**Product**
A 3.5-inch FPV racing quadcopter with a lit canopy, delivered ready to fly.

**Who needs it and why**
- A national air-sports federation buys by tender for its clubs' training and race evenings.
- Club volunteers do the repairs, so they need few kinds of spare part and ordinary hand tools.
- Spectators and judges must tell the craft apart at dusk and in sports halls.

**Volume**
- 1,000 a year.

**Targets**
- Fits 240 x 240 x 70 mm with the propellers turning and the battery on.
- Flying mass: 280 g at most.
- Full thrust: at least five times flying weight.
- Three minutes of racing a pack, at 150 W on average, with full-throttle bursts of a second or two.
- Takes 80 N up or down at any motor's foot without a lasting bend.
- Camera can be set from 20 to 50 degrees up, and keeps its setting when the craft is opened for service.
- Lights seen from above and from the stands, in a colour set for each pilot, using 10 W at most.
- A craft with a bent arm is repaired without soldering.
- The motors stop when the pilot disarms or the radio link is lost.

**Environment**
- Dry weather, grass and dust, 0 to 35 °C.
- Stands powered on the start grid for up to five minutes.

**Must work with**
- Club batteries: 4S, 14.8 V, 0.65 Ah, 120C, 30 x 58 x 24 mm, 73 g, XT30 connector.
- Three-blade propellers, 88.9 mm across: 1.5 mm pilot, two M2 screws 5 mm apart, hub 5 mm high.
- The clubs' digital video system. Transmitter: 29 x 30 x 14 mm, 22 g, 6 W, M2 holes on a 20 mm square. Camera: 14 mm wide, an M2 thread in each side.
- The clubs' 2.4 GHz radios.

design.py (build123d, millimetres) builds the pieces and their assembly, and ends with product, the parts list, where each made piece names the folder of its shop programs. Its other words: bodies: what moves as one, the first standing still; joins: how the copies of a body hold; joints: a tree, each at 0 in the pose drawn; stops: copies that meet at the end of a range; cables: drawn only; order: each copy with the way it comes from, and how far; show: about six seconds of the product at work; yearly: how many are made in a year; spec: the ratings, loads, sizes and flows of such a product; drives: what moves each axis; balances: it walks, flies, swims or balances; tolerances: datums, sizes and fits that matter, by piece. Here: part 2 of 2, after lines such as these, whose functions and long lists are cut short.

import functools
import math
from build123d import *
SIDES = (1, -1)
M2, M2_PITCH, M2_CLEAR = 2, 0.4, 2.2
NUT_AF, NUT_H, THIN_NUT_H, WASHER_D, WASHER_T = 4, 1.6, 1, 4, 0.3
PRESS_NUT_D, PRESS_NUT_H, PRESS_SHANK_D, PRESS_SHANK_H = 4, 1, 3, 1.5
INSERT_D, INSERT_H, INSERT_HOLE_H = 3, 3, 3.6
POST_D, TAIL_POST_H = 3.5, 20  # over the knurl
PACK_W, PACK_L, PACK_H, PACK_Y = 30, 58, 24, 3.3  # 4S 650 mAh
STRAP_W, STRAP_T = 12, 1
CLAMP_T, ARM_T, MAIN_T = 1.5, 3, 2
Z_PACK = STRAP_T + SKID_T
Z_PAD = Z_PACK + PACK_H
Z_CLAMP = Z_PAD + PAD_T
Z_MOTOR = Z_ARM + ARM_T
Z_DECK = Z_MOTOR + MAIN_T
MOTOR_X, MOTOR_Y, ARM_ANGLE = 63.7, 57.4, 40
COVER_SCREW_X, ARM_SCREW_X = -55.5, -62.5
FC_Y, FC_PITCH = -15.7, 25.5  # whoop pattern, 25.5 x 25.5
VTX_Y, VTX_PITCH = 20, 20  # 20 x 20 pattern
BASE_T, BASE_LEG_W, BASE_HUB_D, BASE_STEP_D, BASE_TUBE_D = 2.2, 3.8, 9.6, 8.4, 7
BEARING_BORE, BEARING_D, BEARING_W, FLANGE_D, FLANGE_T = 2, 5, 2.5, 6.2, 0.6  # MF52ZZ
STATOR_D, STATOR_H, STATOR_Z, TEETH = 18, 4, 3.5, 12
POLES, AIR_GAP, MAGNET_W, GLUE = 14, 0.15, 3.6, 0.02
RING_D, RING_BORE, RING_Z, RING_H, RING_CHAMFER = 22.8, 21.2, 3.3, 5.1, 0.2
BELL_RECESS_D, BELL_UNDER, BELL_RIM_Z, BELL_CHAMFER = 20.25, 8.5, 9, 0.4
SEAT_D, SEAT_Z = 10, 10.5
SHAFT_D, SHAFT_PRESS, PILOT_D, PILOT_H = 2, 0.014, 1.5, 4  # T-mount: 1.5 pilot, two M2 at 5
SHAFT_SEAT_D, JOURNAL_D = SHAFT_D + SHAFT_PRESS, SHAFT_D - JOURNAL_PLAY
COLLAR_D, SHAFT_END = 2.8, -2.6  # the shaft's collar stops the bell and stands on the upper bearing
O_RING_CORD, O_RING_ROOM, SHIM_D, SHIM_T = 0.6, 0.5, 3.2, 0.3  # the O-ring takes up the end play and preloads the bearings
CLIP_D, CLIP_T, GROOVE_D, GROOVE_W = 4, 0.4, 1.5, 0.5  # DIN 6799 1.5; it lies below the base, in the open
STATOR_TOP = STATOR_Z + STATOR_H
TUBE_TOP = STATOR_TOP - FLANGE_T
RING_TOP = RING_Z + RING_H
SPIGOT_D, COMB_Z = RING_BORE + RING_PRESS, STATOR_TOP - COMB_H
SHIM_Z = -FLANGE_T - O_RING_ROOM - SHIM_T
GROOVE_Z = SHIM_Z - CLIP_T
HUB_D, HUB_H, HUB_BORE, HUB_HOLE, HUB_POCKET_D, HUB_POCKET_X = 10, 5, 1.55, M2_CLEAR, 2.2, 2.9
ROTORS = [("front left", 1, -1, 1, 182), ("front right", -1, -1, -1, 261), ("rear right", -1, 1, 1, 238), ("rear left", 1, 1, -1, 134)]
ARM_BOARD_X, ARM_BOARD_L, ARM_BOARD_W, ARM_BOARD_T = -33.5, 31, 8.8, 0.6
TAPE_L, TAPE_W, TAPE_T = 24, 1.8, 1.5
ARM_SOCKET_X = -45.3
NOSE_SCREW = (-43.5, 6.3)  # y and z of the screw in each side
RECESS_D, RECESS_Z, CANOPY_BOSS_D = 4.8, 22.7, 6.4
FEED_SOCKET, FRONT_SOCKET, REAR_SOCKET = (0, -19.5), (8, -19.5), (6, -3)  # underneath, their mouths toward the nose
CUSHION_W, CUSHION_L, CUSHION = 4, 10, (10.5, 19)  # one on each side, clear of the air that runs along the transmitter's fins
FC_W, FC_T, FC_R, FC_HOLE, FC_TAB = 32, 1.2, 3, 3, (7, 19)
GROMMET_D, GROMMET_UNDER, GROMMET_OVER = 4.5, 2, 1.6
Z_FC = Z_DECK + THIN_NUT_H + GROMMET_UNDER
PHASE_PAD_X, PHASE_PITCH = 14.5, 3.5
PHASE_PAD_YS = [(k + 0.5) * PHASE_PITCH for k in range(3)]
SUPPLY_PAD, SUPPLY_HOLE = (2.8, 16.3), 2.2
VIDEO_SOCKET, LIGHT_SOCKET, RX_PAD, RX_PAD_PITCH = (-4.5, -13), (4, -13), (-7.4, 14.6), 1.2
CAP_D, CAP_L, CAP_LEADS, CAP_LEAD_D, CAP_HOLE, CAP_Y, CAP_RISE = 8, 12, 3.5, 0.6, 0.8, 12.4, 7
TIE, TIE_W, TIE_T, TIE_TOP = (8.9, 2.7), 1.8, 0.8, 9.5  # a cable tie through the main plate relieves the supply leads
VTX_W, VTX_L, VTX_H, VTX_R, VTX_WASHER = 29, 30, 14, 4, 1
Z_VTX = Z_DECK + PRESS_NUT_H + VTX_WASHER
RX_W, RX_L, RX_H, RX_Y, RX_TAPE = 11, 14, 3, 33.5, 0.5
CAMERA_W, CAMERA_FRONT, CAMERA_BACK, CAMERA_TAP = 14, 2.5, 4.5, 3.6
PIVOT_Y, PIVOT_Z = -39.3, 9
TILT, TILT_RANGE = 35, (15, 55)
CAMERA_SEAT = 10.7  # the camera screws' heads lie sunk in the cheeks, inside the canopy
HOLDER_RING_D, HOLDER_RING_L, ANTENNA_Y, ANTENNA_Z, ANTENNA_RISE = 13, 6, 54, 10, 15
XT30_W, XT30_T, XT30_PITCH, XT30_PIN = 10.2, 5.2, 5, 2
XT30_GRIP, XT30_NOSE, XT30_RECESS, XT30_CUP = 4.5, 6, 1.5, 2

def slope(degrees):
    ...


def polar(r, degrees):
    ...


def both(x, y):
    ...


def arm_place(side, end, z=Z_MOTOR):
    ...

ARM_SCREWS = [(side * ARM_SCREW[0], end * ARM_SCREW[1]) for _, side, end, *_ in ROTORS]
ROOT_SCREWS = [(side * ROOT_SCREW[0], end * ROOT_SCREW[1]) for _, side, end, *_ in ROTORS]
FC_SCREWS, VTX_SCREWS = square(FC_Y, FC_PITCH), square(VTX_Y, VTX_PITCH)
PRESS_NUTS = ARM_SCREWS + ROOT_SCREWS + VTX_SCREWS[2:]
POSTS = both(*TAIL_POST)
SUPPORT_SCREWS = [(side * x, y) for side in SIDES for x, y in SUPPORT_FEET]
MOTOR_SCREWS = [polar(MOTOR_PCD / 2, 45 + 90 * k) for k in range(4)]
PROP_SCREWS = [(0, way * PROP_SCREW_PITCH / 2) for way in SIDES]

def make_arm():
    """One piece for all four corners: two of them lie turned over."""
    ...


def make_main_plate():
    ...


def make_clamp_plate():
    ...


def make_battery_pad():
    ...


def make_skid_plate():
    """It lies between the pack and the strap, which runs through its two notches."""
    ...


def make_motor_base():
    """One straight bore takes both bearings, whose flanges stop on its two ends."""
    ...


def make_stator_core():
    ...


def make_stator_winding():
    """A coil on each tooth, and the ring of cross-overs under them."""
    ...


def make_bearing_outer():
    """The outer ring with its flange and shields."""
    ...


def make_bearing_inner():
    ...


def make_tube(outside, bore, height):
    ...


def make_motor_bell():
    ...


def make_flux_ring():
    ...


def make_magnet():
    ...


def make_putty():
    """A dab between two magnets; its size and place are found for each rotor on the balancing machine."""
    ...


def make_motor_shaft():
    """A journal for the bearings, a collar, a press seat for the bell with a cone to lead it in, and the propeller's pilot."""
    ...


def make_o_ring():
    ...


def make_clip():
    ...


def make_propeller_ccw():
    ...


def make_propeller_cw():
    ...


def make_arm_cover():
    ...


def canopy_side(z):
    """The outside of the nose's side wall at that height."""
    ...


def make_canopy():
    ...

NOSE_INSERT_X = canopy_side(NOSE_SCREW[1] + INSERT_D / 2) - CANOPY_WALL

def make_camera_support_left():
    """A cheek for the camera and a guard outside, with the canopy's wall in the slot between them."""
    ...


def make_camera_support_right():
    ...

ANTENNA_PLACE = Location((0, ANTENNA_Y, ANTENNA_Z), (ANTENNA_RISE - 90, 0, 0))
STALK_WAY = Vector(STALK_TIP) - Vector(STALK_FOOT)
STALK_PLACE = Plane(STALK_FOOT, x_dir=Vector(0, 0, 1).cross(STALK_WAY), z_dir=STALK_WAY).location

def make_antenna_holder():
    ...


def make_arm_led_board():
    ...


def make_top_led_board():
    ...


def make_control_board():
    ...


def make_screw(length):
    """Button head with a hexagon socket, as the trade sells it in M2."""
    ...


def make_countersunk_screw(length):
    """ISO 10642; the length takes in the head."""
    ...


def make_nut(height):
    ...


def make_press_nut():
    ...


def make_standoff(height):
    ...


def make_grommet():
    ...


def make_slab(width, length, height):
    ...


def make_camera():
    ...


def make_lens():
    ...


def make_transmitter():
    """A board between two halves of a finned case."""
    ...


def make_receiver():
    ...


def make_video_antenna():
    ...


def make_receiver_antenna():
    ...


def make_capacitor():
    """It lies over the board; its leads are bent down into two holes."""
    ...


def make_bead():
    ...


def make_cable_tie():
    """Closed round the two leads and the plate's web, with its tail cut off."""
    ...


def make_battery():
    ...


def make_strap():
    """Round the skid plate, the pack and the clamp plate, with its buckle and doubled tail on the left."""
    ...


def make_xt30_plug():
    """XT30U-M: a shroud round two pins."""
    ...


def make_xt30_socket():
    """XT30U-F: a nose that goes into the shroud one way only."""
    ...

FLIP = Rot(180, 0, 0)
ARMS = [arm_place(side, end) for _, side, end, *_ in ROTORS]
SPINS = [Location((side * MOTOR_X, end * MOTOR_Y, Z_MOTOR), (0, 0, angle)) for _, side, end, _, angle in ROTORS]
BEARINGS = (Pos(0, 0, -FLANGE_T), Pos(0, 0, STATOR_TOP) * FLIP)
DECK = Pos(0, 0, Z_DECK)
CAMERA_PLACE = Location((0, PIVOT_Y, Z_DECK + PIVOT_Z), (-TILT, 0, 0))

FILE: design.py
Z_TOP_BOARD = Z_DECK + TAIL_POST_H
PLUG_PLACE = DECK * Plane((34.6, -4.2, -0.6), x_dir=(-0.05, 1, -0.5), z_dir=(1, 0.08, 0.1)).location
SOCKET_PLACE = DECK * Plane((43.8, 38.3, -18), x_dir=(0.65, 0.05, -0.75), z_dir=(0.05, -1, 0)).location


def up_from(points, z):
    """Screws that go in from below."""
    return [Pos(x, y, z) * FLIP for x, y in points]


def from_sides(x, y, z):
    """What goes into the nose from the left and from the right."""
    return [DECK * Location((side * x, y, z), (0, side * 90, 0)) for side in SIDES]


PIVOTS, NOSE_SEATS = from_sides(CAMERA_SEAT, PIVOT_Y, PIVOT_Z), from_sides(canopy_side(NOSE_SCREW[1]), *NOSE_SCREW)


if __name__ == "__main__":
    arm, cover, arm_board, tape = make_arm(), make_arm_cover(), make_arm_led_board(), make_slab(TAPE_L, TAPE_W, TAPE_T)
    base, core, winding, bell, ring = make_motor_base(), make_stator_core(), make_stator_winding(), make_motor_bell(), make_flux_ring()
    magnet, south_magnet, shaft, clip, ccw, cw = make_magnet(), make_magnet(), make_motor_shaft(), make_clip(), make_propeller_ccw(), make_propeller_cw()
    outer_ring, inner_ring = make_bearing_outer(), make_bearing_inner()
    o_ring, shim, putty = make_o_ring(), make_tube(SHIM_D, SHAFT_D + 0.05, SHIM_T), make_putty()
    press_nut, nut, thin_nut, grommet, insert = make_press_nut(), make_nut(NUT_H), make_nut(THIN_NUT_H), make_grommet(), make_tube(INSERT_D, M2, INSERT_H)
    washer, nose_washer, tail_post = make_tube(GROMMET_D, M2_CLEAR, VTX_WASHER), make_tube(WASHER_D, M2_CLEAR, WASHER_T), make_standoff(TAIL_POST_H)
    board_screw, cushion = make_countersunk_screw(10), make_slab(CUSHION_W, CUSHION_L, Z_TOP_BOARD - Z_VTX - VTX_H)
    assembly = Compound(children=[
        Pos(0, 0, Z_MOTOR) * make_main_plate(),  # Main plate-1
        Pos(0, 0, Z_CLAMP) * make_clamp_plate(),  # Clamp plate-1
        *[a * (Pos(0, 0, -ARM_T) if side == end else FLIP) * arm for a, (_, side, end, *_) in zip(ARMS, ROTORS)],  # Arm
        *[Pos(x, y, Z_DECK) * press_nut for x, y in PRESS_NUTS],  # Press nut
        *[p * make_screw(7) for p in up_from(ARM_SCREWS + ROOT_SCREWS[:2], Z_CLAMP)],  # Arm screw
        *[p * make_screw(25) for p in up_from(VTX_SCREWS[:2], Z_CLAMP)],  # Root stack screw
        *[p * make_screw(20) for p in up_from(VTX_SCREWS[2:], Z_MOTOR)],  # Tail stack screw
        *[p * board_screw for p in up_from(FC_SCREWS, Z_MOTOR)],  # Board screw
        *[Pos(x, y, Z_DECK) * thin_nut for x, y in FC_SCREWS],  # Board screw nut
        *[Pos(x, y, Z_DECK) * tail_post for x, y in POSTS],  # Tail standoff
        *[p * make_screw(6) for p in up_from(POSTS, Z_MOTOR)],  # Standoff screw
        *[a * base for a in ARMS],  # Motor base
        *[a * core for a in ARMS],  # Stator core
        *[a * winding for a in ARMS],  # Stator winding
        *[a * b * outer_ring for a in ARMS for b in BEARINGS],  # Bearing outer ring
        *[s * b * inner_ring for s in SPINS for b in BEARINGS],  # Bearing inner ring
        *[s * shaft for s in SPINS],  # Motor shaft
        *[s * bell for s in SPINS],  # Rotor bell
        *[s * ring for s in SPINS],  # Rotor flux ring
        *[s * Rot(0, 0, 360 * k / POLES) * magnet for s in SPINS for k in range(0, POLES, 2)],  # Rotor magnet
        *[s * Rot(0, 0, 360 * k / POLES) * south_magnet for s in SPINS for k in range(1, POLES, 2)],  # Rotor magnet south
        *[s * putty for s in SPINS],  # Balancing putty
        *[s * Pos(0, 0, -FLANGE_T - O_RING_ROOM / 2) * o_ring for s in SPINS],  # Shaft O-ring
        *[s * Pos(0, 0, SHIM_Z) * shim for s in SPINS],  # Shaft shim
        *[s * Pos(0, 0, GROOVE_Z) * clip for s in SPINS],  # Shaft clip
        *[a * p * make_screw(5) for a in ARMS for p in up_from(MOTOR_SCREWS, -ARM_T)],  # Motor screw
        *[s * Pos(0, 0, SEAT_Z) * ccw for s in SPINS[0::2]],  # Propeller CCW
        *[s * Pos(0, 0, SEAT_Z) * cw for s in SPINS[1::2]],  # Propeller CW
        *[s * Pos(x, y, SEAT_Z + HUB_H) * make_screw(7) for s in SPINS for x, y in PROP_SCREWS],  # Prop screw
        *[a * Pos(ARM_BOARD_X + 2, way * (ARM_BOARD_W - TAPE_W) / 2) * tape for a in ARMS for way in SIDES],  # Board tape
        *[a * Pos(0, 0, TAPE_T) * arm_board for a in ARMS],  # Arm LED board
        *[a * cover for a in ARMS],  # Arm cover
        *[a * Pos(COVER_SCREW_X, 0) * FLIP * Pos(0, 0, -INSERT_H) * insert for a in ARMS],  # Cover insert
        *[a * Pos(COVER_SCREW_X, 0, -ARM_T) * FLIP * make_screw(6) for a in ARMS],  # Cover screw
        Pos(0, FC_Y, Z_FC) * make_control_board(),  # Control board-1
        *[Pos(x, y, Z_FC) * grommet for x, y in FC_SCREWS],  # Board grommet
        *[Pos(x, y, Z_FC + FC_T + GROMMET_OVER) * nut for x, y in FC_SCREWS],  # Nylon nut
        Pos(0, FC_Y + CAP_Y, Z_FC + FC_T) * make_capacitor(),  # Capacitor-1
        Pos(0, FC_Y, Z_FC + FC_T) * make_bead(),  # Capacitor bead-1
        Pos(*TIE, Z_DECK) * make_cable_tie(),  # Cable tie-1
        *[Pos(x, y, Z_VTX - VTX_WASHER) * washer for x, y in VTX_SCREWS],  # Transmitter washer
        Pos(0, VTX_Y, Z_VTX) * make_transmitter(),  # Video transmitter-1
        *[Pos(x, y, Z_VTX + VTX_H) * nut for x, y in VTX_SCREWS],  # Nylon nut
        Pos(0, RX_Y, Z_MOTOR - RX_TAPE) * make_slab(RX_W - 2, RX_L - 2, RX_TAPE),  # Receiver tape-1
        Pos(0, RX_Y, Z_MOTOR - RX_TAPE) * make_receiver(),  # Receiver-1
        DECK * make_antenna_holder(),  # Antenna holder-1
        DECK * ANTENNA_PLACE * make_video_antenna(),  # Video antenna-1
        DECK * STALK_PLACE * make_receiver_antenna(),  # Receiver antenna-1
        DECK * make_camera_support_left(),  # Camera support left-1
        DECK * make_camera_support_right(),  # Camera support right-1
        *[Pos(x, y, Z_DECK) * insert for x, y in SUPPORT_SCREWS],  # Support insert
        *[p * insert for p in from_sides(NOSE_INSERT_X - INSERT_H, *NOSE_SCREW)],  # Support insert
        *[p * make_screw(5) for p in up_from(SUPPORT_SCREWS, Z_MOTOR)],  # Support screw
        CAMERA_PLACE * make_camera(),  # Camera-1
        CAMERA_PLACE * make_lens(),  # Camera lens-1
        *[Pos(x, y, Z_VTX + VTX_H) * cushion for x, y in both(*CUSHION)],  # Board cushion
        Pos(0, 0, Z_TOP_BOARD) * make_top_led_board(),  # Top LED board-1
        DECK * make_canopy(),  # Canopy-1
        *[Pos(x, y, Z_DECK + RECESS_Z) * make_screw(8) for x, y in POSTS],  # Canopy screw
        *[p * nose_washer for p in PIVOTS + NOSE_SEATS],  # Camera washer
        *[p * Pos(0, 0, WASHER_T) * make_screw(7) for p in PIVOTS],  # Camera screw
        *[p * Pos(0, 0, WASHER_T) * make_screw(5) for p in NOSE_SEATS],  # Nose screw
        Pos(0, 0, Z_PAD) * make_battery_pad(),  # Battery pad-1
        Pos(0, PACK_Y, Z_PACK) * make_battery(),  # Battery-1
        Pos(0, 0, STRAP_T) * make_skid_plate(),  # Skid plate-1
        Location() * make_strap(),  # Battery strap-1
        PLUG_PLACE * make_xt30_plug(),  # Power plug-1
        SOCKET_PLACE * make_xt30_socket(),  # Battery socket-1
    ])


# ---------------------------------------------------------------- product

def made(folder, material, finish, **more):
    return {"folder": folder, "material": material, "finish": finish, **more}


def bought(name, material, finish, grams, threads=(), **more):
    return {"bought": name, "material": material, "finish": finish, "grams": grams, **({"threads": list(threads)} if threads else {}), **more}


def thread(start, end, male=False):
    return {"male": male, "d": M2, "pitch": M2_PITCH, "from": list(start), "to": list(end)}


def screw(length, finish="blackened steel", lock=""):
    return bought(f"button head socket screw M2x{length}, 10.9{lock}", "steel", finish, round(0.06 + 0.02 * length, 2), [thread((0, 0, 0), (0, 0, -length), True)])


SMOKE, ORANGE = "#2a2724 clear", "#ff9614 translucent plastic"
STATOR = "wound stator 1804, 12 teeth, 0.2 mm silicon steel, 3450 KV, sensorless, 15 A peak"
PATCH = ", nylon locking patch"  # liquid thread lock would craze polycarbonate
BEARING = "flanged ball bearing MF52ZZ, 2 x 5 x 2.5"
INSERT = bought("knurled heat-set insert M2x3", "brass", "brass", 0.1, [thread((0, 0, 0), (0, 0, INSERT_H))])
CAMERA = "HD nano camera 14 x 14 with lens, MIPI, 3.3 V 0.5 W"

pieces = {
    "Main plate": made("main_plate", "aluminium 7075-T6", "black anodised"),
    "Clamp plate": made("clamp_plate", "aluminium 7075-T6", "black anodised"),
    "Skid plate": made("skid_plate", "aluminium 7075-T6", "black anodised"),
    "Arm": made("arm", "aluminium 7075-T6", "black anodised"),
    "Motor base": made("motor_base", "aluminium 7075-T6", "black anodised", threads=[thread((x, y, 0), (x, y, BASE_T)) for x, y in MOTOR_SCREWS]),
    "Rotor bell": made("rotor_bell", "aluminium 7075-T6", "red anodised", threads=[thread((x, y, SEAT_Z), (x, y, BELL_UNDER)) for x, y in PROP_SCREWS]),
    "Rotor flux ring": made("flux_ring", "mild steel S235", "blackened steel"),
    "Motor shaft": made("motor_shaft", "stainless steel 420", "stainless steel"),
    "Canopy": made("canopy", "PC", SMOKE),
    "Arm cover": made("arm_cover", "PC", SMOKE),
    "Camera support left": made("camera_support_left", "PETG", "#d8d8d8 plastic"),
    "Camera support right": made("camera_support_right", "PETG", "#d8d8d8 plastic"),
    "Antenna holder": made("antenna_holder", "PETG", "black plastic"),
    "Battery pad": made("battery_pad", "rubber EPDM", "black rubber"),
    "Control board": made("control_board", "FR4", "red plastic"),
    "Top LED board": made("top_led_board", "FR4", "black plastic"),
    "Arm LED board": made("arm_led_board", "FR4", "black plastic"),
    "Stator core": bought(STATOR, "silicon steel", "#4f9a45 paint", 3.0),
    "Stator winding": bought(STATOR, "copper", "copper", 1.9),
    "Propeller CCW": bought("three-blade propeller 3.5 x 2.5, T-mount with 1.5 bore, anticlockwise", "PC", ORANGE, 1.2),
    "Propeller CW": bought("three-blade propeller 3.5 x 2.5, T-mount with 1.5 bore, clockwise", "PC", ORANGE, 1.2),
    "Rotor magnet": bought("arc magnet N52SH, 3.6 x 4 x 1.4, north inside", "neodymium", "#3a3a3c paint", 0.16),
    "Rotor magnet south": bought("arc magnet N52SH, 3.6 x 4 x 1.4, south inside, marked", "neodymium", "#3a3a3c paint", 0.16),
    "Balancing putty": bought("two-part epoxy balancing putty", "epoxy", "#3a6fb0 plastic", 0.003),
    "Bearing outer ring": bought(BEARING, "steel", "steel", 0.19),
    "Bearing inner ring": bought(BEARING, "steel", "steel", 0.05),
    "Shaft O-ring": {"bought": "ORING 2x0.6", "material": "rubber FKM"},
    "Shaft shim": bought("shim ring 2 x 3.2 x 0.3", "brass", "brass", 0.012),
    "Shaft clip": {"bought": "DIN6799 1.5"},
    "Cover insert": INSERT,
    "Support insert": INSERT,
    "Press nut": bought("knurled broaching press nut M2, black zinc", "steel", "blackened steel", 0.12, [thread((0, 0, PRESS_NUT_H), (0, 0, -PRESS_SHANK_H))]),
    "Nylon nut": bought("hexagon nut M2, nylon, self-locking", "nylon", "#ff7a14 plastic", 0.02, [thread((0, 0, 0), (0, 0, NUT_H))]),
    "Tail standoff": bought("knurled standoff M2 x 20, tapped through", "aluminium", "black anodised", 0.35, [thread((0, 0, 0), (0, 0, TAIL_POST_H))]),
    "Arm screw": screw(7, lock=", thread lock"),
    "Root stack screw": screw(25, lock=", thread lock"),
    "Tail stack screw": screw(20, lock=", thread lock"),
    "Board screw": {"bought": "ISO10642 M2x10"},
    "Board screw nut": {"bought": "ISO4035 M2"},  # set with thread lock
    "Standoff screw": screw(6, lock=", thread lock"),
    "Motor screw": screw(5, lock=", thread lock"),
    "Prop screw": screw(7, "steel", PATCH),
    "Cover screw": screw(6, lock=PATCH),
    "Canopy screw": screw(8, lock=PATCH),
    "Nose screw": screw(5, lock=PATCH),
    "Support screw": screw(5, lock=PATCH),
    "Camera screw": screw(7, lock=PATCH),
    "Camera washer": bought("washer M2, 2.2 x 4 x 0.3", "steel", "blackened steel", 0.02),
    "Cable tie": bought("cable tie 1.8 x 71, nylon, 35 N", "nylon", "black plastic", 0.08),
    "Capacitor bead": bought("bead of neutral-cure silicone adhesive", "silicone", "white rubber", 0.03),
    "Board grommet": bought("silicone damping grommet M2, for a 3 mm hole", "silicone", "#ff7a14 rubber", 0.05),
    "Transmitter washer": bought("aluminium spacer washer M2, 4.5 x 1", "aluminium", "aluminium", 0.03),  # the frame takes heat from the transmitter's case
    "Board tape": bought("double-sided thermally conductive acrylic foam tape, 1.5 W/mK, 1.5 thick, 24 x 1.8", "foam", "black rubber", 0.1),  # the arm takes the LEDs' heat
    "Receiver tape": bought("double-sided foam tape 0.5 thick, 12 x 9", "foam", "black rubber", 0.03),
    "Board cushion": bought("self-adhesive silicone foam pad 10 x 4 x 6", "foam", "black rubber", 0.06),  # drawn as fitted, squeezed by a third
    "Capacitor": bought("electrolytic capacitor 220 uF 35 V, low ESR, 8 x 12", "aluminium", "black plastic", 1.0),
    "Video transmitter": bought("digital HD video transmitter module 5.8 GHz in a heat-sink case, 7 to 25 V 6 W", "aluminium", "grey anodised", 22),
    "Receiver": bought("2.4 GHz serial radio receiver, sleeved, 5 V 0.5 W", "FR4", "black plastic", 0.8),
    "Video antenna": bought("5.8 GHz circular stub antenna with U.FL lead", "ABS", "#202020 plastic", 1.6),
    "Receiver antenna": bought("2.4 GHz sleeve dipole antenna with a 3 mm ferrule and U.FL lead", "PVC", "black plastic", 0.3),
    "Camera": bought(CAMERA, "ABS", "black plastic", 3.8, [thread((side * CAMERA_W / 2, 0, 0), (side * (CAMERA_W / 2 - CAMERA_TAP), 0, 0)) for side in SIDES]),
    "Camera lens": bought(CAMERA, "glass", "#1c0c38 paint", 0.3),
    "Battery": bought("LiPo battery 4S 14.8 V 0.65 Ah, 120C", "lithium polymer", "#2a2a2e plastic", 73),  # the buyer's own; its balance lead is left off
    "Battery strap": bought("hook-and-loop battery strap 12 x 180 with buckle", "fabric", "black fabric", 2),
    "Power plug": bought("XT30U-M plug, 30 A", "nylon", "#f5bc18 plastic", 0.9),
    "Battery socket": bought("XT30U-F socket, 30 A", "nylon", "#f5bc18 plastic", 0.9),
}


def some(name, *numbers):
    return [f"{name}-{n}" for n in numbers]


def every(name, count):
    return some(name, *range(1, count + 1))


def share(name, n, count):
    """The copies that belong to the n-th rotor, which has that many."""
    return some(name, *range((n - 1) * count + 1, n * count + 1))


def propeller(n):
    return f"Propeller {'CCW' if ROTORS[n - 1][3] > 0 else 'CW'}-{(n + 1) // 2}"


def put(copies, way=(0, 0, 1), travel=30, **more):
    return {"put": [copies] if isinstance(copies, str) else copies, "from": list(way), "travel": travel, **more}


BELOW = (0, 0, -1)
SUPPORTS = {"Camera support left-1": (1, 2, 5), "Camera support right-1": (3, 4, 6)}  # the inserts in each: two in its foot, one in its cheek
bodies, joints, drives, motor_steps = {"frame": ["Main plate-1"]}, [], [], []
joins = [
    # Press nuts and inserts are drawn at the root of their knurls, which stand 0.1 proud; the inserts are melted in
    *([nut, "Main plate-1", "press"] for nut in every("Press nut", len(PRESS_NUTS))),
    *([f"Support insert-{n}", support, "press"] for support, numbers in SUPPORTS.items() for n in numbers),
    ["Video antenna-1", "Antenna holder-1", "glue"], ["Receiver antenna-1", "Antenna holder-1", "glue"],
    ["Capacitor-1", "Control board-1", "solder"], ["Capacitor bead-1", "Capacitor-1", "glue"],  # the bead also bonds to the processor under it
    ["Cable tie-1", "Main plate-1", "tie"], *([cushion, "Video transmitter-1", "glue"] for cushion in every("Board cushion", 2)),
    ["Receiver tape-1", "Main plate-1", "glue"], ["Receiver-1", "Receiver tape-1", "glue"],
    ["Battery pad-1", "Clamp plate-1", "glue"], ["Battery strap-1", "Battery-1", "tie"], ["Battery strap-1", "Skid plate-1", "tie"], ["Battery strap-1", "Clamp plate-1", "tie"],  # the strap closes by buckle and hook-and-loop tape
]
for n, (name, side, end, hand, angle) in enumerate(ROTORS, 1):
    its_shaft, its_bell, its_ring, its_base, its_core = (f"{part}-{n}" for part in ("Motor shaft", "Rotor bell", "Rotor flux ring", "Motor base", "Stator core"))
    north, south, its_putty = share("Rotor magnet", n, POLES // 2), share("Rotor magnet south", n, POLES // 2), f"Balancing putty-{n}"
    inner, outer, tapes = share("Bearing inner ring", n, 2), share("Bearing outer ring", n, 2), share("Board tape", n, 2)
    bodies[f"{name} rotor"] = [its_shaft, its_bell, its_ring, *north, *south, its_putty, *inner, f"Shaft O-ring-{n}", f"Shaft shim-{n}", f"Shaft clip-{n}", propeller(n), *share("Prop screw", n, 2)]
    joints.append({"name": f"{name} propeller", "type": "hinge", "on": "frame", "moves": f"{name} rotor", "at": [side * MOTOR_X, end * MOTOR_Y, Z_MOTOR + STATOR_TOP], "axis": [0, 0, hand]})
    drives.append({"joint": f"{name} propeller", "by": [its_core, its_ring], "rated": 0.02, "peak": 0.04, "speed": 38000 * 6})  # 2.8 mN m an ampere at 7 and 15 A
    joins += [[its_shaft, its_bell, "press"], [its_ring, its_bell, "press"], *([m, its_ring, "glue"] for m in (*north, *south, its_putty)), [f"Shaft clip-{n}", its_shaft, "snap"],
              [its_core, its_base, "glue"], *([o, its_base, "glue"] for o in outer),  # retaining compound: a press would pinch so small a bearing
              [f"Cover insert-{n}", f"Arm cover-{n}", "press"],
              [f"Arm cover-{n}", f"Arm-{n}", "snap"], *([t, other, "glue"] for t in tapes for other in (f"Arm-{n}", f"Arm LED board-{n}"))]
    motor_steps += [
        {"group": f"rotor {n}", "steps": [{"put": [its_bell]}, put(its_shaft, BELOW), put(its_ring, BELOW), put(north, BELOW), put(south, BELOW),
                                          put(its_putty, BELOW)]},  # the rotor is balanced to G2.5
        {"group": f"motor {n}", "steps": [{"put": [its_base]}, put([outer[0], inner[0]], BELOW), put([outer[1], inner[1]]), put([its_core, f"Stator winding-{n}"]),
                                          put(f"@rotor {n}"), put(f"Shaft O-ring-{n}", BELOW), put(f"Shaft shim-{n}", BELOW), put(f"Shaft clip-{n}", (*polar(-1, angle), 0), 12)]},
        {"group": f"cover {n}", "steps": [{"put": [f"Arm cover-{n}"]}, put(f"Cover insert-{n}", BELOW)]}]
bodies["camera"] = ["Camera-1", "Camera lens-1", *every("Camera screw", 2)]
joints.append({"name": "camera tilt", "type": "hinge", "on": "frame", "moves": "camera", "at": [0, PIVOT_Y, Z_DECK + PIVOT_Z], "axis": [-1, 0, 0],
               "range": [angle - TILT for angle in TILT_RANGE], "holds_by": ["Camera-1", "Camera support left-1"]})  # both cheeks clamp it; a key through the canopy slackens the screws

# All wires are soldered to the control board on the bench, while the motors are still loose; the rear ones keep a loop, so that it can be lifted and tipped.
# The top LED board gets its five leads on the bench too. Their other ends are plugged in from above, ahead of the board and on the open arms.
order = [
    *motor_steps,
    {"group": "controller", "steps": [{"put": ["Control board-1"]}, put(every("Board grommet", 4)), put("Capacitor-1"), {"put": ["Capacitor bead-1"], "in_place": "poured"}]},
    *({"group": support, "steps": [{"put": [support]}, put(some("Support insert", *feet), BELOW), put(f"Support insert-{cheek}", (side, 0, 0), 14)]}
      for side, (support, (*feet, cheek)) in zip(SIDES, SUPPORTS.items())),
    {"group": "camera", "steps": [{"put": ["Camera-1", "Camera lens-1"]}, *(put(f"@{support}", (side, 0, 0), 14) for side, support in zip(SIDES, SUPPORTS)),
                                  *(put(f"Camera {part}-{n}", (side, 0, 0), 14) for n, side in enumerate(SIDES, 1) for part in ("washer", "screw"))]},
    {"group": "antennas", "steps": [{"put": ["Antenna holder-1"]}, put("Video antenna-1", (0, *polar(1, ANTENNA_RISE))), put("Receiver antenna-1", tuple(STALK_WAY.normalized()))]},
    {"put": ["Main plate-1"]}, put(every("Press nut", len(PRESS_NUTS))), put(every("Board screw", 4) + every("Tail stack screw", 2), BELOW), put(every("Board screw nut", 4)),
    put(every("Tail standoff", 2)), put(every("Standoff screw", 2), BELOW),
    *(put(a, BELOW) for a in every("Arm", 4)), put("Clamp plate-1", BELOW), put(every("Arm screw", 6) + every("Root stack screw", 2), BELOW),
    put("@controller"), put(some("Nylon nut", 1, 2, 3, 4)), put([f"@motor {n}" for n in range(1, 5)]), put(every("Motor screw", 16), BELOW),
    {"put": ["Cable tie-1"], "in_place": "threaded"}, put("Receiver tape-1", BELOW), put("Receiver-1", BELOW), put("@antennas"),
    put(every("Transmitter washer", 4)), put("Video transmitter-1"), put(some("Nylon nut", 5, 6, 7, 8)), put("@camera"), put(every("Support screw", 4), BELOW),
    put(every("Board tape", 8)), put(every("Arm LED board", 4)), put(every("Board cushion", 2)), put("Top LED board-1"),
    put([f"@cover {n}" for n in range(1, 5)]), put(every("Cover screw", 4), BELOW), put("Canopy-1", travel=40), put(every("Canopy screw", 2)),
    *(put(copy, (side, 0, 0), 14) for n, side in enumerate(SIDES, 1) for copy in (f"Camera washer-{n + 2}", f"Nose screw-{n}")),
    put([propeller(n) for n in (1, 2, 4)]), {"put": [propeller(3)], "path": [[0, 0, 5], [-8, 0, 0], [0, 0, 30]]}, put(every("Prop screw", 8)),
    put("Power plug-1", (1, 0, 0)), put("Battery pad-1", BELOW), put("Battery-1", BELOW), put("Skid plate-1", BELOW), put("Battery socket-1", BELOW),
    {"put": ["Battery strap-1"], "in_place": "threaded"},
]


def headings(points, start, end):
    """The direction of a cable at each of its points."""
    middle = ((b - a).normalized() + (c - b).normalized() for a, b, c in zip(points, points[1:], points[2:]))
    return [way.normalized() for way in (Vector(start), *middle, Vector(end))]


def wire(d, colour, points, start, end, body="frame"):
    """A cable through points, leaving the first and reaching the last in the given directions."""
    ways = headings([Vector(point) for point in points], start, end)
    through = [[body if k == 0 else "frame", [round(v, 2) for v in at], [round(v, 3) for v in way]] for k, (at, way) in enumerate(zip(points, ways))]
    return {"d": d, "finish": f"{colour} rubber", "through": through}


def harness(colours, points, start, end, pitch=1, crossed=False):
    """Thin cores that lie round one way, and fan out to a row of contacts at each end; crossed, the second row runs the other way."""
    points, count = [Vector(point) for point in points], len(colours)
    ways, rows = headings(points, start, end), []
    for way in ways:
        last = rows[-1] if rows else Vector(1, 0, 0)
        rows.append((last - way * last.dot(way)).normalized())
    level = Vector(0, 0, 1).cross(ways[-1]).normalized()
    rows[-1] = level * math.copysign(1, level.dot(rows[-1]))
    if crossed:
        rows = [row.rotate(Axis((0, 0, 0), way), 180 * k / (len(rows) - 1)) for k, (row, way) in enumerate(zip(rows, ways))]
    cores = []
    for k, colour in enumerate(colours):
        u, v = polar(SIGNAL_D / 2 / math.sin(math.pi / count), 180 - 360 * ((k + 1) // 2) * (-1) ** k / count)
        core = [at + row * u + way.cross(row) * v for at, way, row in zip(points, ways, rows)]
        core[0], core[-1] = points[0] + rows[0] * (k - (count - 1) / 2), points[-1] + rows[-1] * (k - (count - 1) / 2) * pitch
        cores.append(wire(SIGNAL_D, colour, core, start, end))
    return cores


def along_arm(side, end, points):
    """Points in an arm's coordinates, with y toward the craft's tail or nose."""
    return [(side * p.X, end * p.Y, p.Z) for p in ((arm_place(1, 1) * Pos(*point)).position for point in points)]


def above_deck(points, side=1):
    return [(side * x, y, Z_DECK + z) for x, y, z in points]


def at(place, x, y, z):
    return tuple((place * Pos(x, y, z)).position)


PHASE_D, POWER_D, SHRINK_D, SIGNAL_D, MIPI_D, COAX_D = 1.3, 2.6, 3.5, 0.6, 1.4, 1.13
FC_TOP, FC_UNDER = Z_FC + FC_T - Z_DECK, Z_FC - Z_DECK
SOCKET_H, SOCKET_MOUTH = 2.9, 2.6  # JST SH
TOP_SOCKET_Z, SUPPLY_Y = TAIL_POST_H - SOCKET_H / 2, FC_Y + SUPPLY_PAD[1]
VTX_FRONT, PACK_END = VTX_Y - VTX_L / 2, PACK_Y + PACK_L / 2

# Ways past the cover's boss to the boards, for the front (-1) and the rear (1) arm on the left
PHASE_WAYS = {
    -1: [[(26.2, -25.6, -1.2), (23, -24.7, -0.4), (18.1, -26.7, 1.5), (16.5, -25.2, 5.4), (15.8, -21.7, 6.5)],
         [(23.4, -26, -1.3), (20.5, -25.4, -1.1), (18.7, -25.2, -0.1), (17.3, -24.7, 3.4), (16.2, -23.3, 4.9)],
         [(23.8, -27.6, -1.3), (21.3, -26.9, -1.2), (19.2, -27.5, -0.2), (17.5, -28.6, 3), (16.1, -27.2, 5)]],
    1: [[(28.1, 23.4, -1.3), (25.8, 20.1, -1.3), (22.6, 14.9, -1.2), (17.7, 7.2, -0.1), (14.3, 2.7, 1.3), (7, 1.2, 1.1), (7.4, -3.7, 0.7), (11.9, -6, 1)],
        [(26.7, 23.7, -1.3), (24.2, 20, -1.3), (21.6, 15.7, -1.2), (16, 7.2, 0.6), (12.1, 4, 0.7), (5.9, 2.1, 0.7), (6, -4.1, 0.8), (11.6, -7.9, 0.9)],
        [(25.9, 25.7, -1.1), (24.3, 20.6, 0.1), (23.3, 16.1, 0.9), (16.3, 8, 1.8), (11.6, 4, 2.2), (5.3, 1.4, 2), (3.6, -9.5, 1), (11.9, -13.3, 1.1)]]}
LIGHT_WAYS = {
    -1: [(8.7, -25.8, 15.6), (10.4, -22.3, 10.7), (13.3, -16.4, 7.7), (18.5, -14.6, 3.9), (22.9, -17.2, 0.5), (24.3, -20.6, -0.1), (24.8, -23.3, 0.6)],
    1: [(7.9, -9.4, 16.1), (10.7, -6, 12), (11.9, 2.3, 10.7), (15.9, 7.5, 7.2), (22.6, 12.7, 1.3), (26.2, 20.6, 0), (25.3, 24.1, 1.2)]}
FEED_LOOP = [(3.8, -27.8, 11), (1.4, -25, 13.8), (-2.8, -24.4, 14.8), (-5.8, -27.6, 15.9), (-3.2, -31, 17.4), (-0.1, -27.8, 18.4)]  # slack for lifting the top LED board


def phase_wire(side, end, k):
    """From the winding and under the LED board to a pad of the control board: on top for a front motor, underneath for a rear one."""
    y, low = (k - 1) * (PHASE_D + 0.05), PHASE_D / 2 + 0.05
    arm = along_arm(side, end, [(-6, y, BASE_T), *((x, y, low) for x in (-12, -15, -36, -44))])
    pad = (PHASE_PAD_X, FC_Y - PHASE_PAD_YS[k], FC_TOP + low) if end < 0 else (PHASE_PAD_X, FC_Y + PHASE_PAD_YS[-1 - k], FC_UNDER - low)
    arrive = (-0.6 * side, 1, -0.3) if end < 0 else (side, -0.2, 0.3)
    return wire(PHASE_D, "black", arm + above_deck([*PHASE_WAYS[end][k], pad], side), Vector(arm[1]) - Vector(arm[0]), arrive)


def light_lead(side, end):
    """From a socket under the top board to the socket of an arm's board."""
    x, y = FRONT_SOCKET if end < 0 else REAR_SOCKET
    mouth = along_arm(side, end, [(ARM_SOCKET_X - SOCKET_MOUTH, 0, TAPE_T + ARM_BOARD_T + SOCKET_H / 2)])
    return harness(["black"] * 3, above_deck([(x, y - SOCKET_MOUTH, TOP_SOCKET_Z), *LIGHT_WAYS[end]], side) + mouth, (0, -1, 0), (side, end * slope(ARM_ANGLE), 0), crossed=end > 0)


def from_socket(place, *points):
    """A way that starts at an upright socket of the control board."""
    return above_deck([(place[0], FC_Y + place[1] + 0.4, FC_TOP + SOCKET_H), *points])


def xt30_lead(colour, points, start, place, way):
    """A silicone lead to one cup of an XT30, and the shrink sleeve over the joint."""
    onward, y = Plane(place).x_dir, way * XT30_PITCH / 2
    return [wire(POWER_D, colour, [*above_deck(points), at(place, -XT30_CUP, y, 0)], start, onward),
            wire(SHRINK_D, colour, [at(place, -XT30_CUP - 1, y, 0), at(place, XT30_RECESS, y, 0)], onward, onward)]


# The control board measures voltage and current and warns the pilot; the pack is charged off the craft.
#   VBAT 14.8 V (16.8 V full), 10 A mean in a race, 30 A in a climb and 62 A for a second or two: battery (78 A), XT30, 16 AWG leads, control board, capacitor
#   Four motors, 7 A lasting and 15 A peak: three 20 A half bridges each on the control board, 24 AWG phase wires; back-EMF gives the rotor's place
#   8 V 1 A, control board: gate drivers, and the transmitter by its four-wire harness (8 V, ground, serial out and in); it sends at low power until the craft is armed
#   The gate drivers take the 8 V through one diode and USB through another, so they are fed whenever the motor processors are
#   5 V 1 A, control board: receiver by four wires (5 V, ground, serial out and in); 3.3 V 0.5 A: processor, gyro, four motor processors
#   5 V 1.5 A at full white, top LED board, fed with VBAT and data by five wires from the control board: its 44 LEDs of 15 mA, and the four arm boards by three-core leads
#   3.3 V, transmitter: camera by its MIPI cable. Both antennas hang on 1.13 mm coaxial leads
#   Stop: the radio's arm switch, or loss of the link, stops the motors in firmware
cables = [
    *(phase_wire(side, end, k) for _, side, end, *_ in ROTORS for k in range(3)),
    *(core for _, side, end, *_ in ROTORS for core in light_lead(side, end)),
    *xt30_lead("#2c2c2c", [(-SUPPLY_PAD[0], SUPPLY_Y, FC_TOP + 1), (3.5, 2.3, 8.1), (*TIE, TIE_TOP - POWER_D / 2), (15, 2.9, 8.2), (22, 2.8, 7.3), (28, -3.2, 5.7), (32.6, -7.9, 4.8)], (1, 0.2, 0.6), PLUG_PLACE, 1),
    *xt30_lead("black", [(SUPPLY_PAD[0], SUPPLY_Y, FC_TOP + 1), (6, 2.4, 5.6), (*TIE, TIE_TOP - 1.5 * POWER_D), (13, 2.5, 5.5), (20, 1.5, 4.2), (27, -5, 2.8), (32.8, -10, 0.4)], (1, 0.6, 0.2), PLUG_PLACE, -1),
    *xt30_lead("#e8401c", [(9, PACK_END, -14.5), (14.5, 42, -14.5), (26, 46, -13), (38.5, 40.5, -11)], (0.3, 1, 0), SOCKET_PLACE, 1),
    *xt30_lead("black", [(11.5, PACK_END, -17.5), (18, 40.5, -16.5), (28, 42, -15.5), (36.5, 39, -15.5)], (0.3, 1, 0), SOCKET_PLACE, -1),
    *harness(("red", "black", "yellow", "white"), from_socket(VIDEO_SOCKET, (-4.7, -26, 11.5), (-6, -18, 12.4), (-6, -4, 11.5), (-6, VTX_FRONT, 11.5)), (0, 0, 1), (0, 1, 0)),
    *harness(("red", "red", "white", "black", "black"), from_socket(LIGHT_SOCKET, *FEED_LOOP, (FEED_SOCKET[0], FEED_SOCKET[1] - SOCKET_MOUTH, TOP_SOCKET_Z)), (0, 0, 1), (0, 1, 0)),
    *harness(("red", "black", "green", "blue"), above_deck([(0, RX_Y - RX_L / 2, -4), (0.4, 20.8, -0.4), (0, 16.3, 1), (-1.7, 11.3, 1), (-3.3, 7, 0.9), (-4.4, 4.4, 1.9), (-5.3, 3.8, 4.6), (-7, 1.6, 5),
                                                            (RX_PAD[0], FC_Y + RX_PAD[1], FC_TOP + SIGNAL_D / 2)]), (0, -1, 0), (0, -1, -0.2), RX_PAD_PITCH),
    wire(MIPI_D, "black", [at(CAMERA_PLACE, 0, CAMERA_BACK, 3), *above_deck([(0.4, -28, 8), (4.4, -18, 9.5), (5.4, -6, 11.5), (4, VTX_FRONT, 13)])], (0, *polar(1, -TILT)), (0, 1, 0), "camera"),
    wire(COAX_D, "black", [(0, VTX_Y + VTX_L / 2 - 0.5, Z_VTX + VTX_H / 2), (0, 43, Z_DECK + 8.4), at(DECK * ANTENNA_PLACE, 0, 0, -4.5)], (0, 1, 0), (0, *polar(1, ANTENNA_RISE))),
    wire(COAX_D, "black", [*above_deck([(4, RX_Y + RX_L / 2, -4), (2.3, 43.2, -4), (-1.3, 42.3, -2.4)]), at(DECK * STALK_PLACE, 0, 0, -6), at(DECK * STALK_PLACE, 0, 0, 0)], (0, 1, 0), STALK_WAY),
]

product = {
    "name": "3.5-inch FPV racing quadcopter",
    "yearly": 1000,
    "pieces": pieces, "bodies": bodies, "joins": joins, "joints": joints, "drives": drives, "order": order, "cables": cables,
    "stops": [{"joint": "camera tilt", "at": angle - TILT, "between": ["Camera-1", "Camera support left-1"]} for angle in TILT_RANGE],
    "tolerances": {
        "Motor shaft": {"datums": [[COLLAR_D / 2 - 0.1, 0, STATOR_TOP], [JOURNAL_D / 2, 0, STATOR_Z]],
                        "features": [{"at": [JOURNAL_D / 2, 0, STATOR_Z], "size": "h5"}, {"at": [SHAFT_SEAT_D / 2, 0, BELL_RIM_Z], "size": "js5"},
                                     {"at": [GROOVE_D / 2 + 0.1, 0, GROOVE_Z], "place": 0.02}]},
        "Rotor bell": {"features": [{"at": [SHAFT_D / 2, 0, BELL_RIM_Z], "size": "H6"}, {"at": [SPIGOT_D / 2, 0, RING_TOP - 0.4], "size": "h6"}]},
        "Rotor flux ring": {"features": [{"at": [RING_BORE / 2, 0, STATOR_TOP], "size": "H6"}]},
        "Motor base": {"datums": [[BASE_HUB_D / 2 - 1, 0, 0], [BEARING_D / 2, 0, STATOR_Z]],
                       "features": [{"at": [BEARING_D / 2, 0, STATOR_Z], "size": "H6"}, {"at": [FLANGE_D / 2 - 0.1, 0, TUBE_TOP], "place": 0.02}]},
    },
    "balances": True,
    "show": [
        {"light": True, "seconds": 0.5},
        {"move": {"camera tilt": TILT_RANGE[0] - TILT}, "seconds": 0.6},
        {"move": {"camera tilt": TILT_RANGE[1] - TILT}, "seconds": 0.9},
        {"move": {"camera tilt": 0, **{d["joint"]: 360 for d in drives}}, "seconds": 1},
        {"move": {d["joint"]: 3960 for d in drives}, "seconds": 3, "steady": True},
    ],
    "spec": {"grams": 248, "volts": 14.8, "watts": 150, "run_hours": 0.05},
}
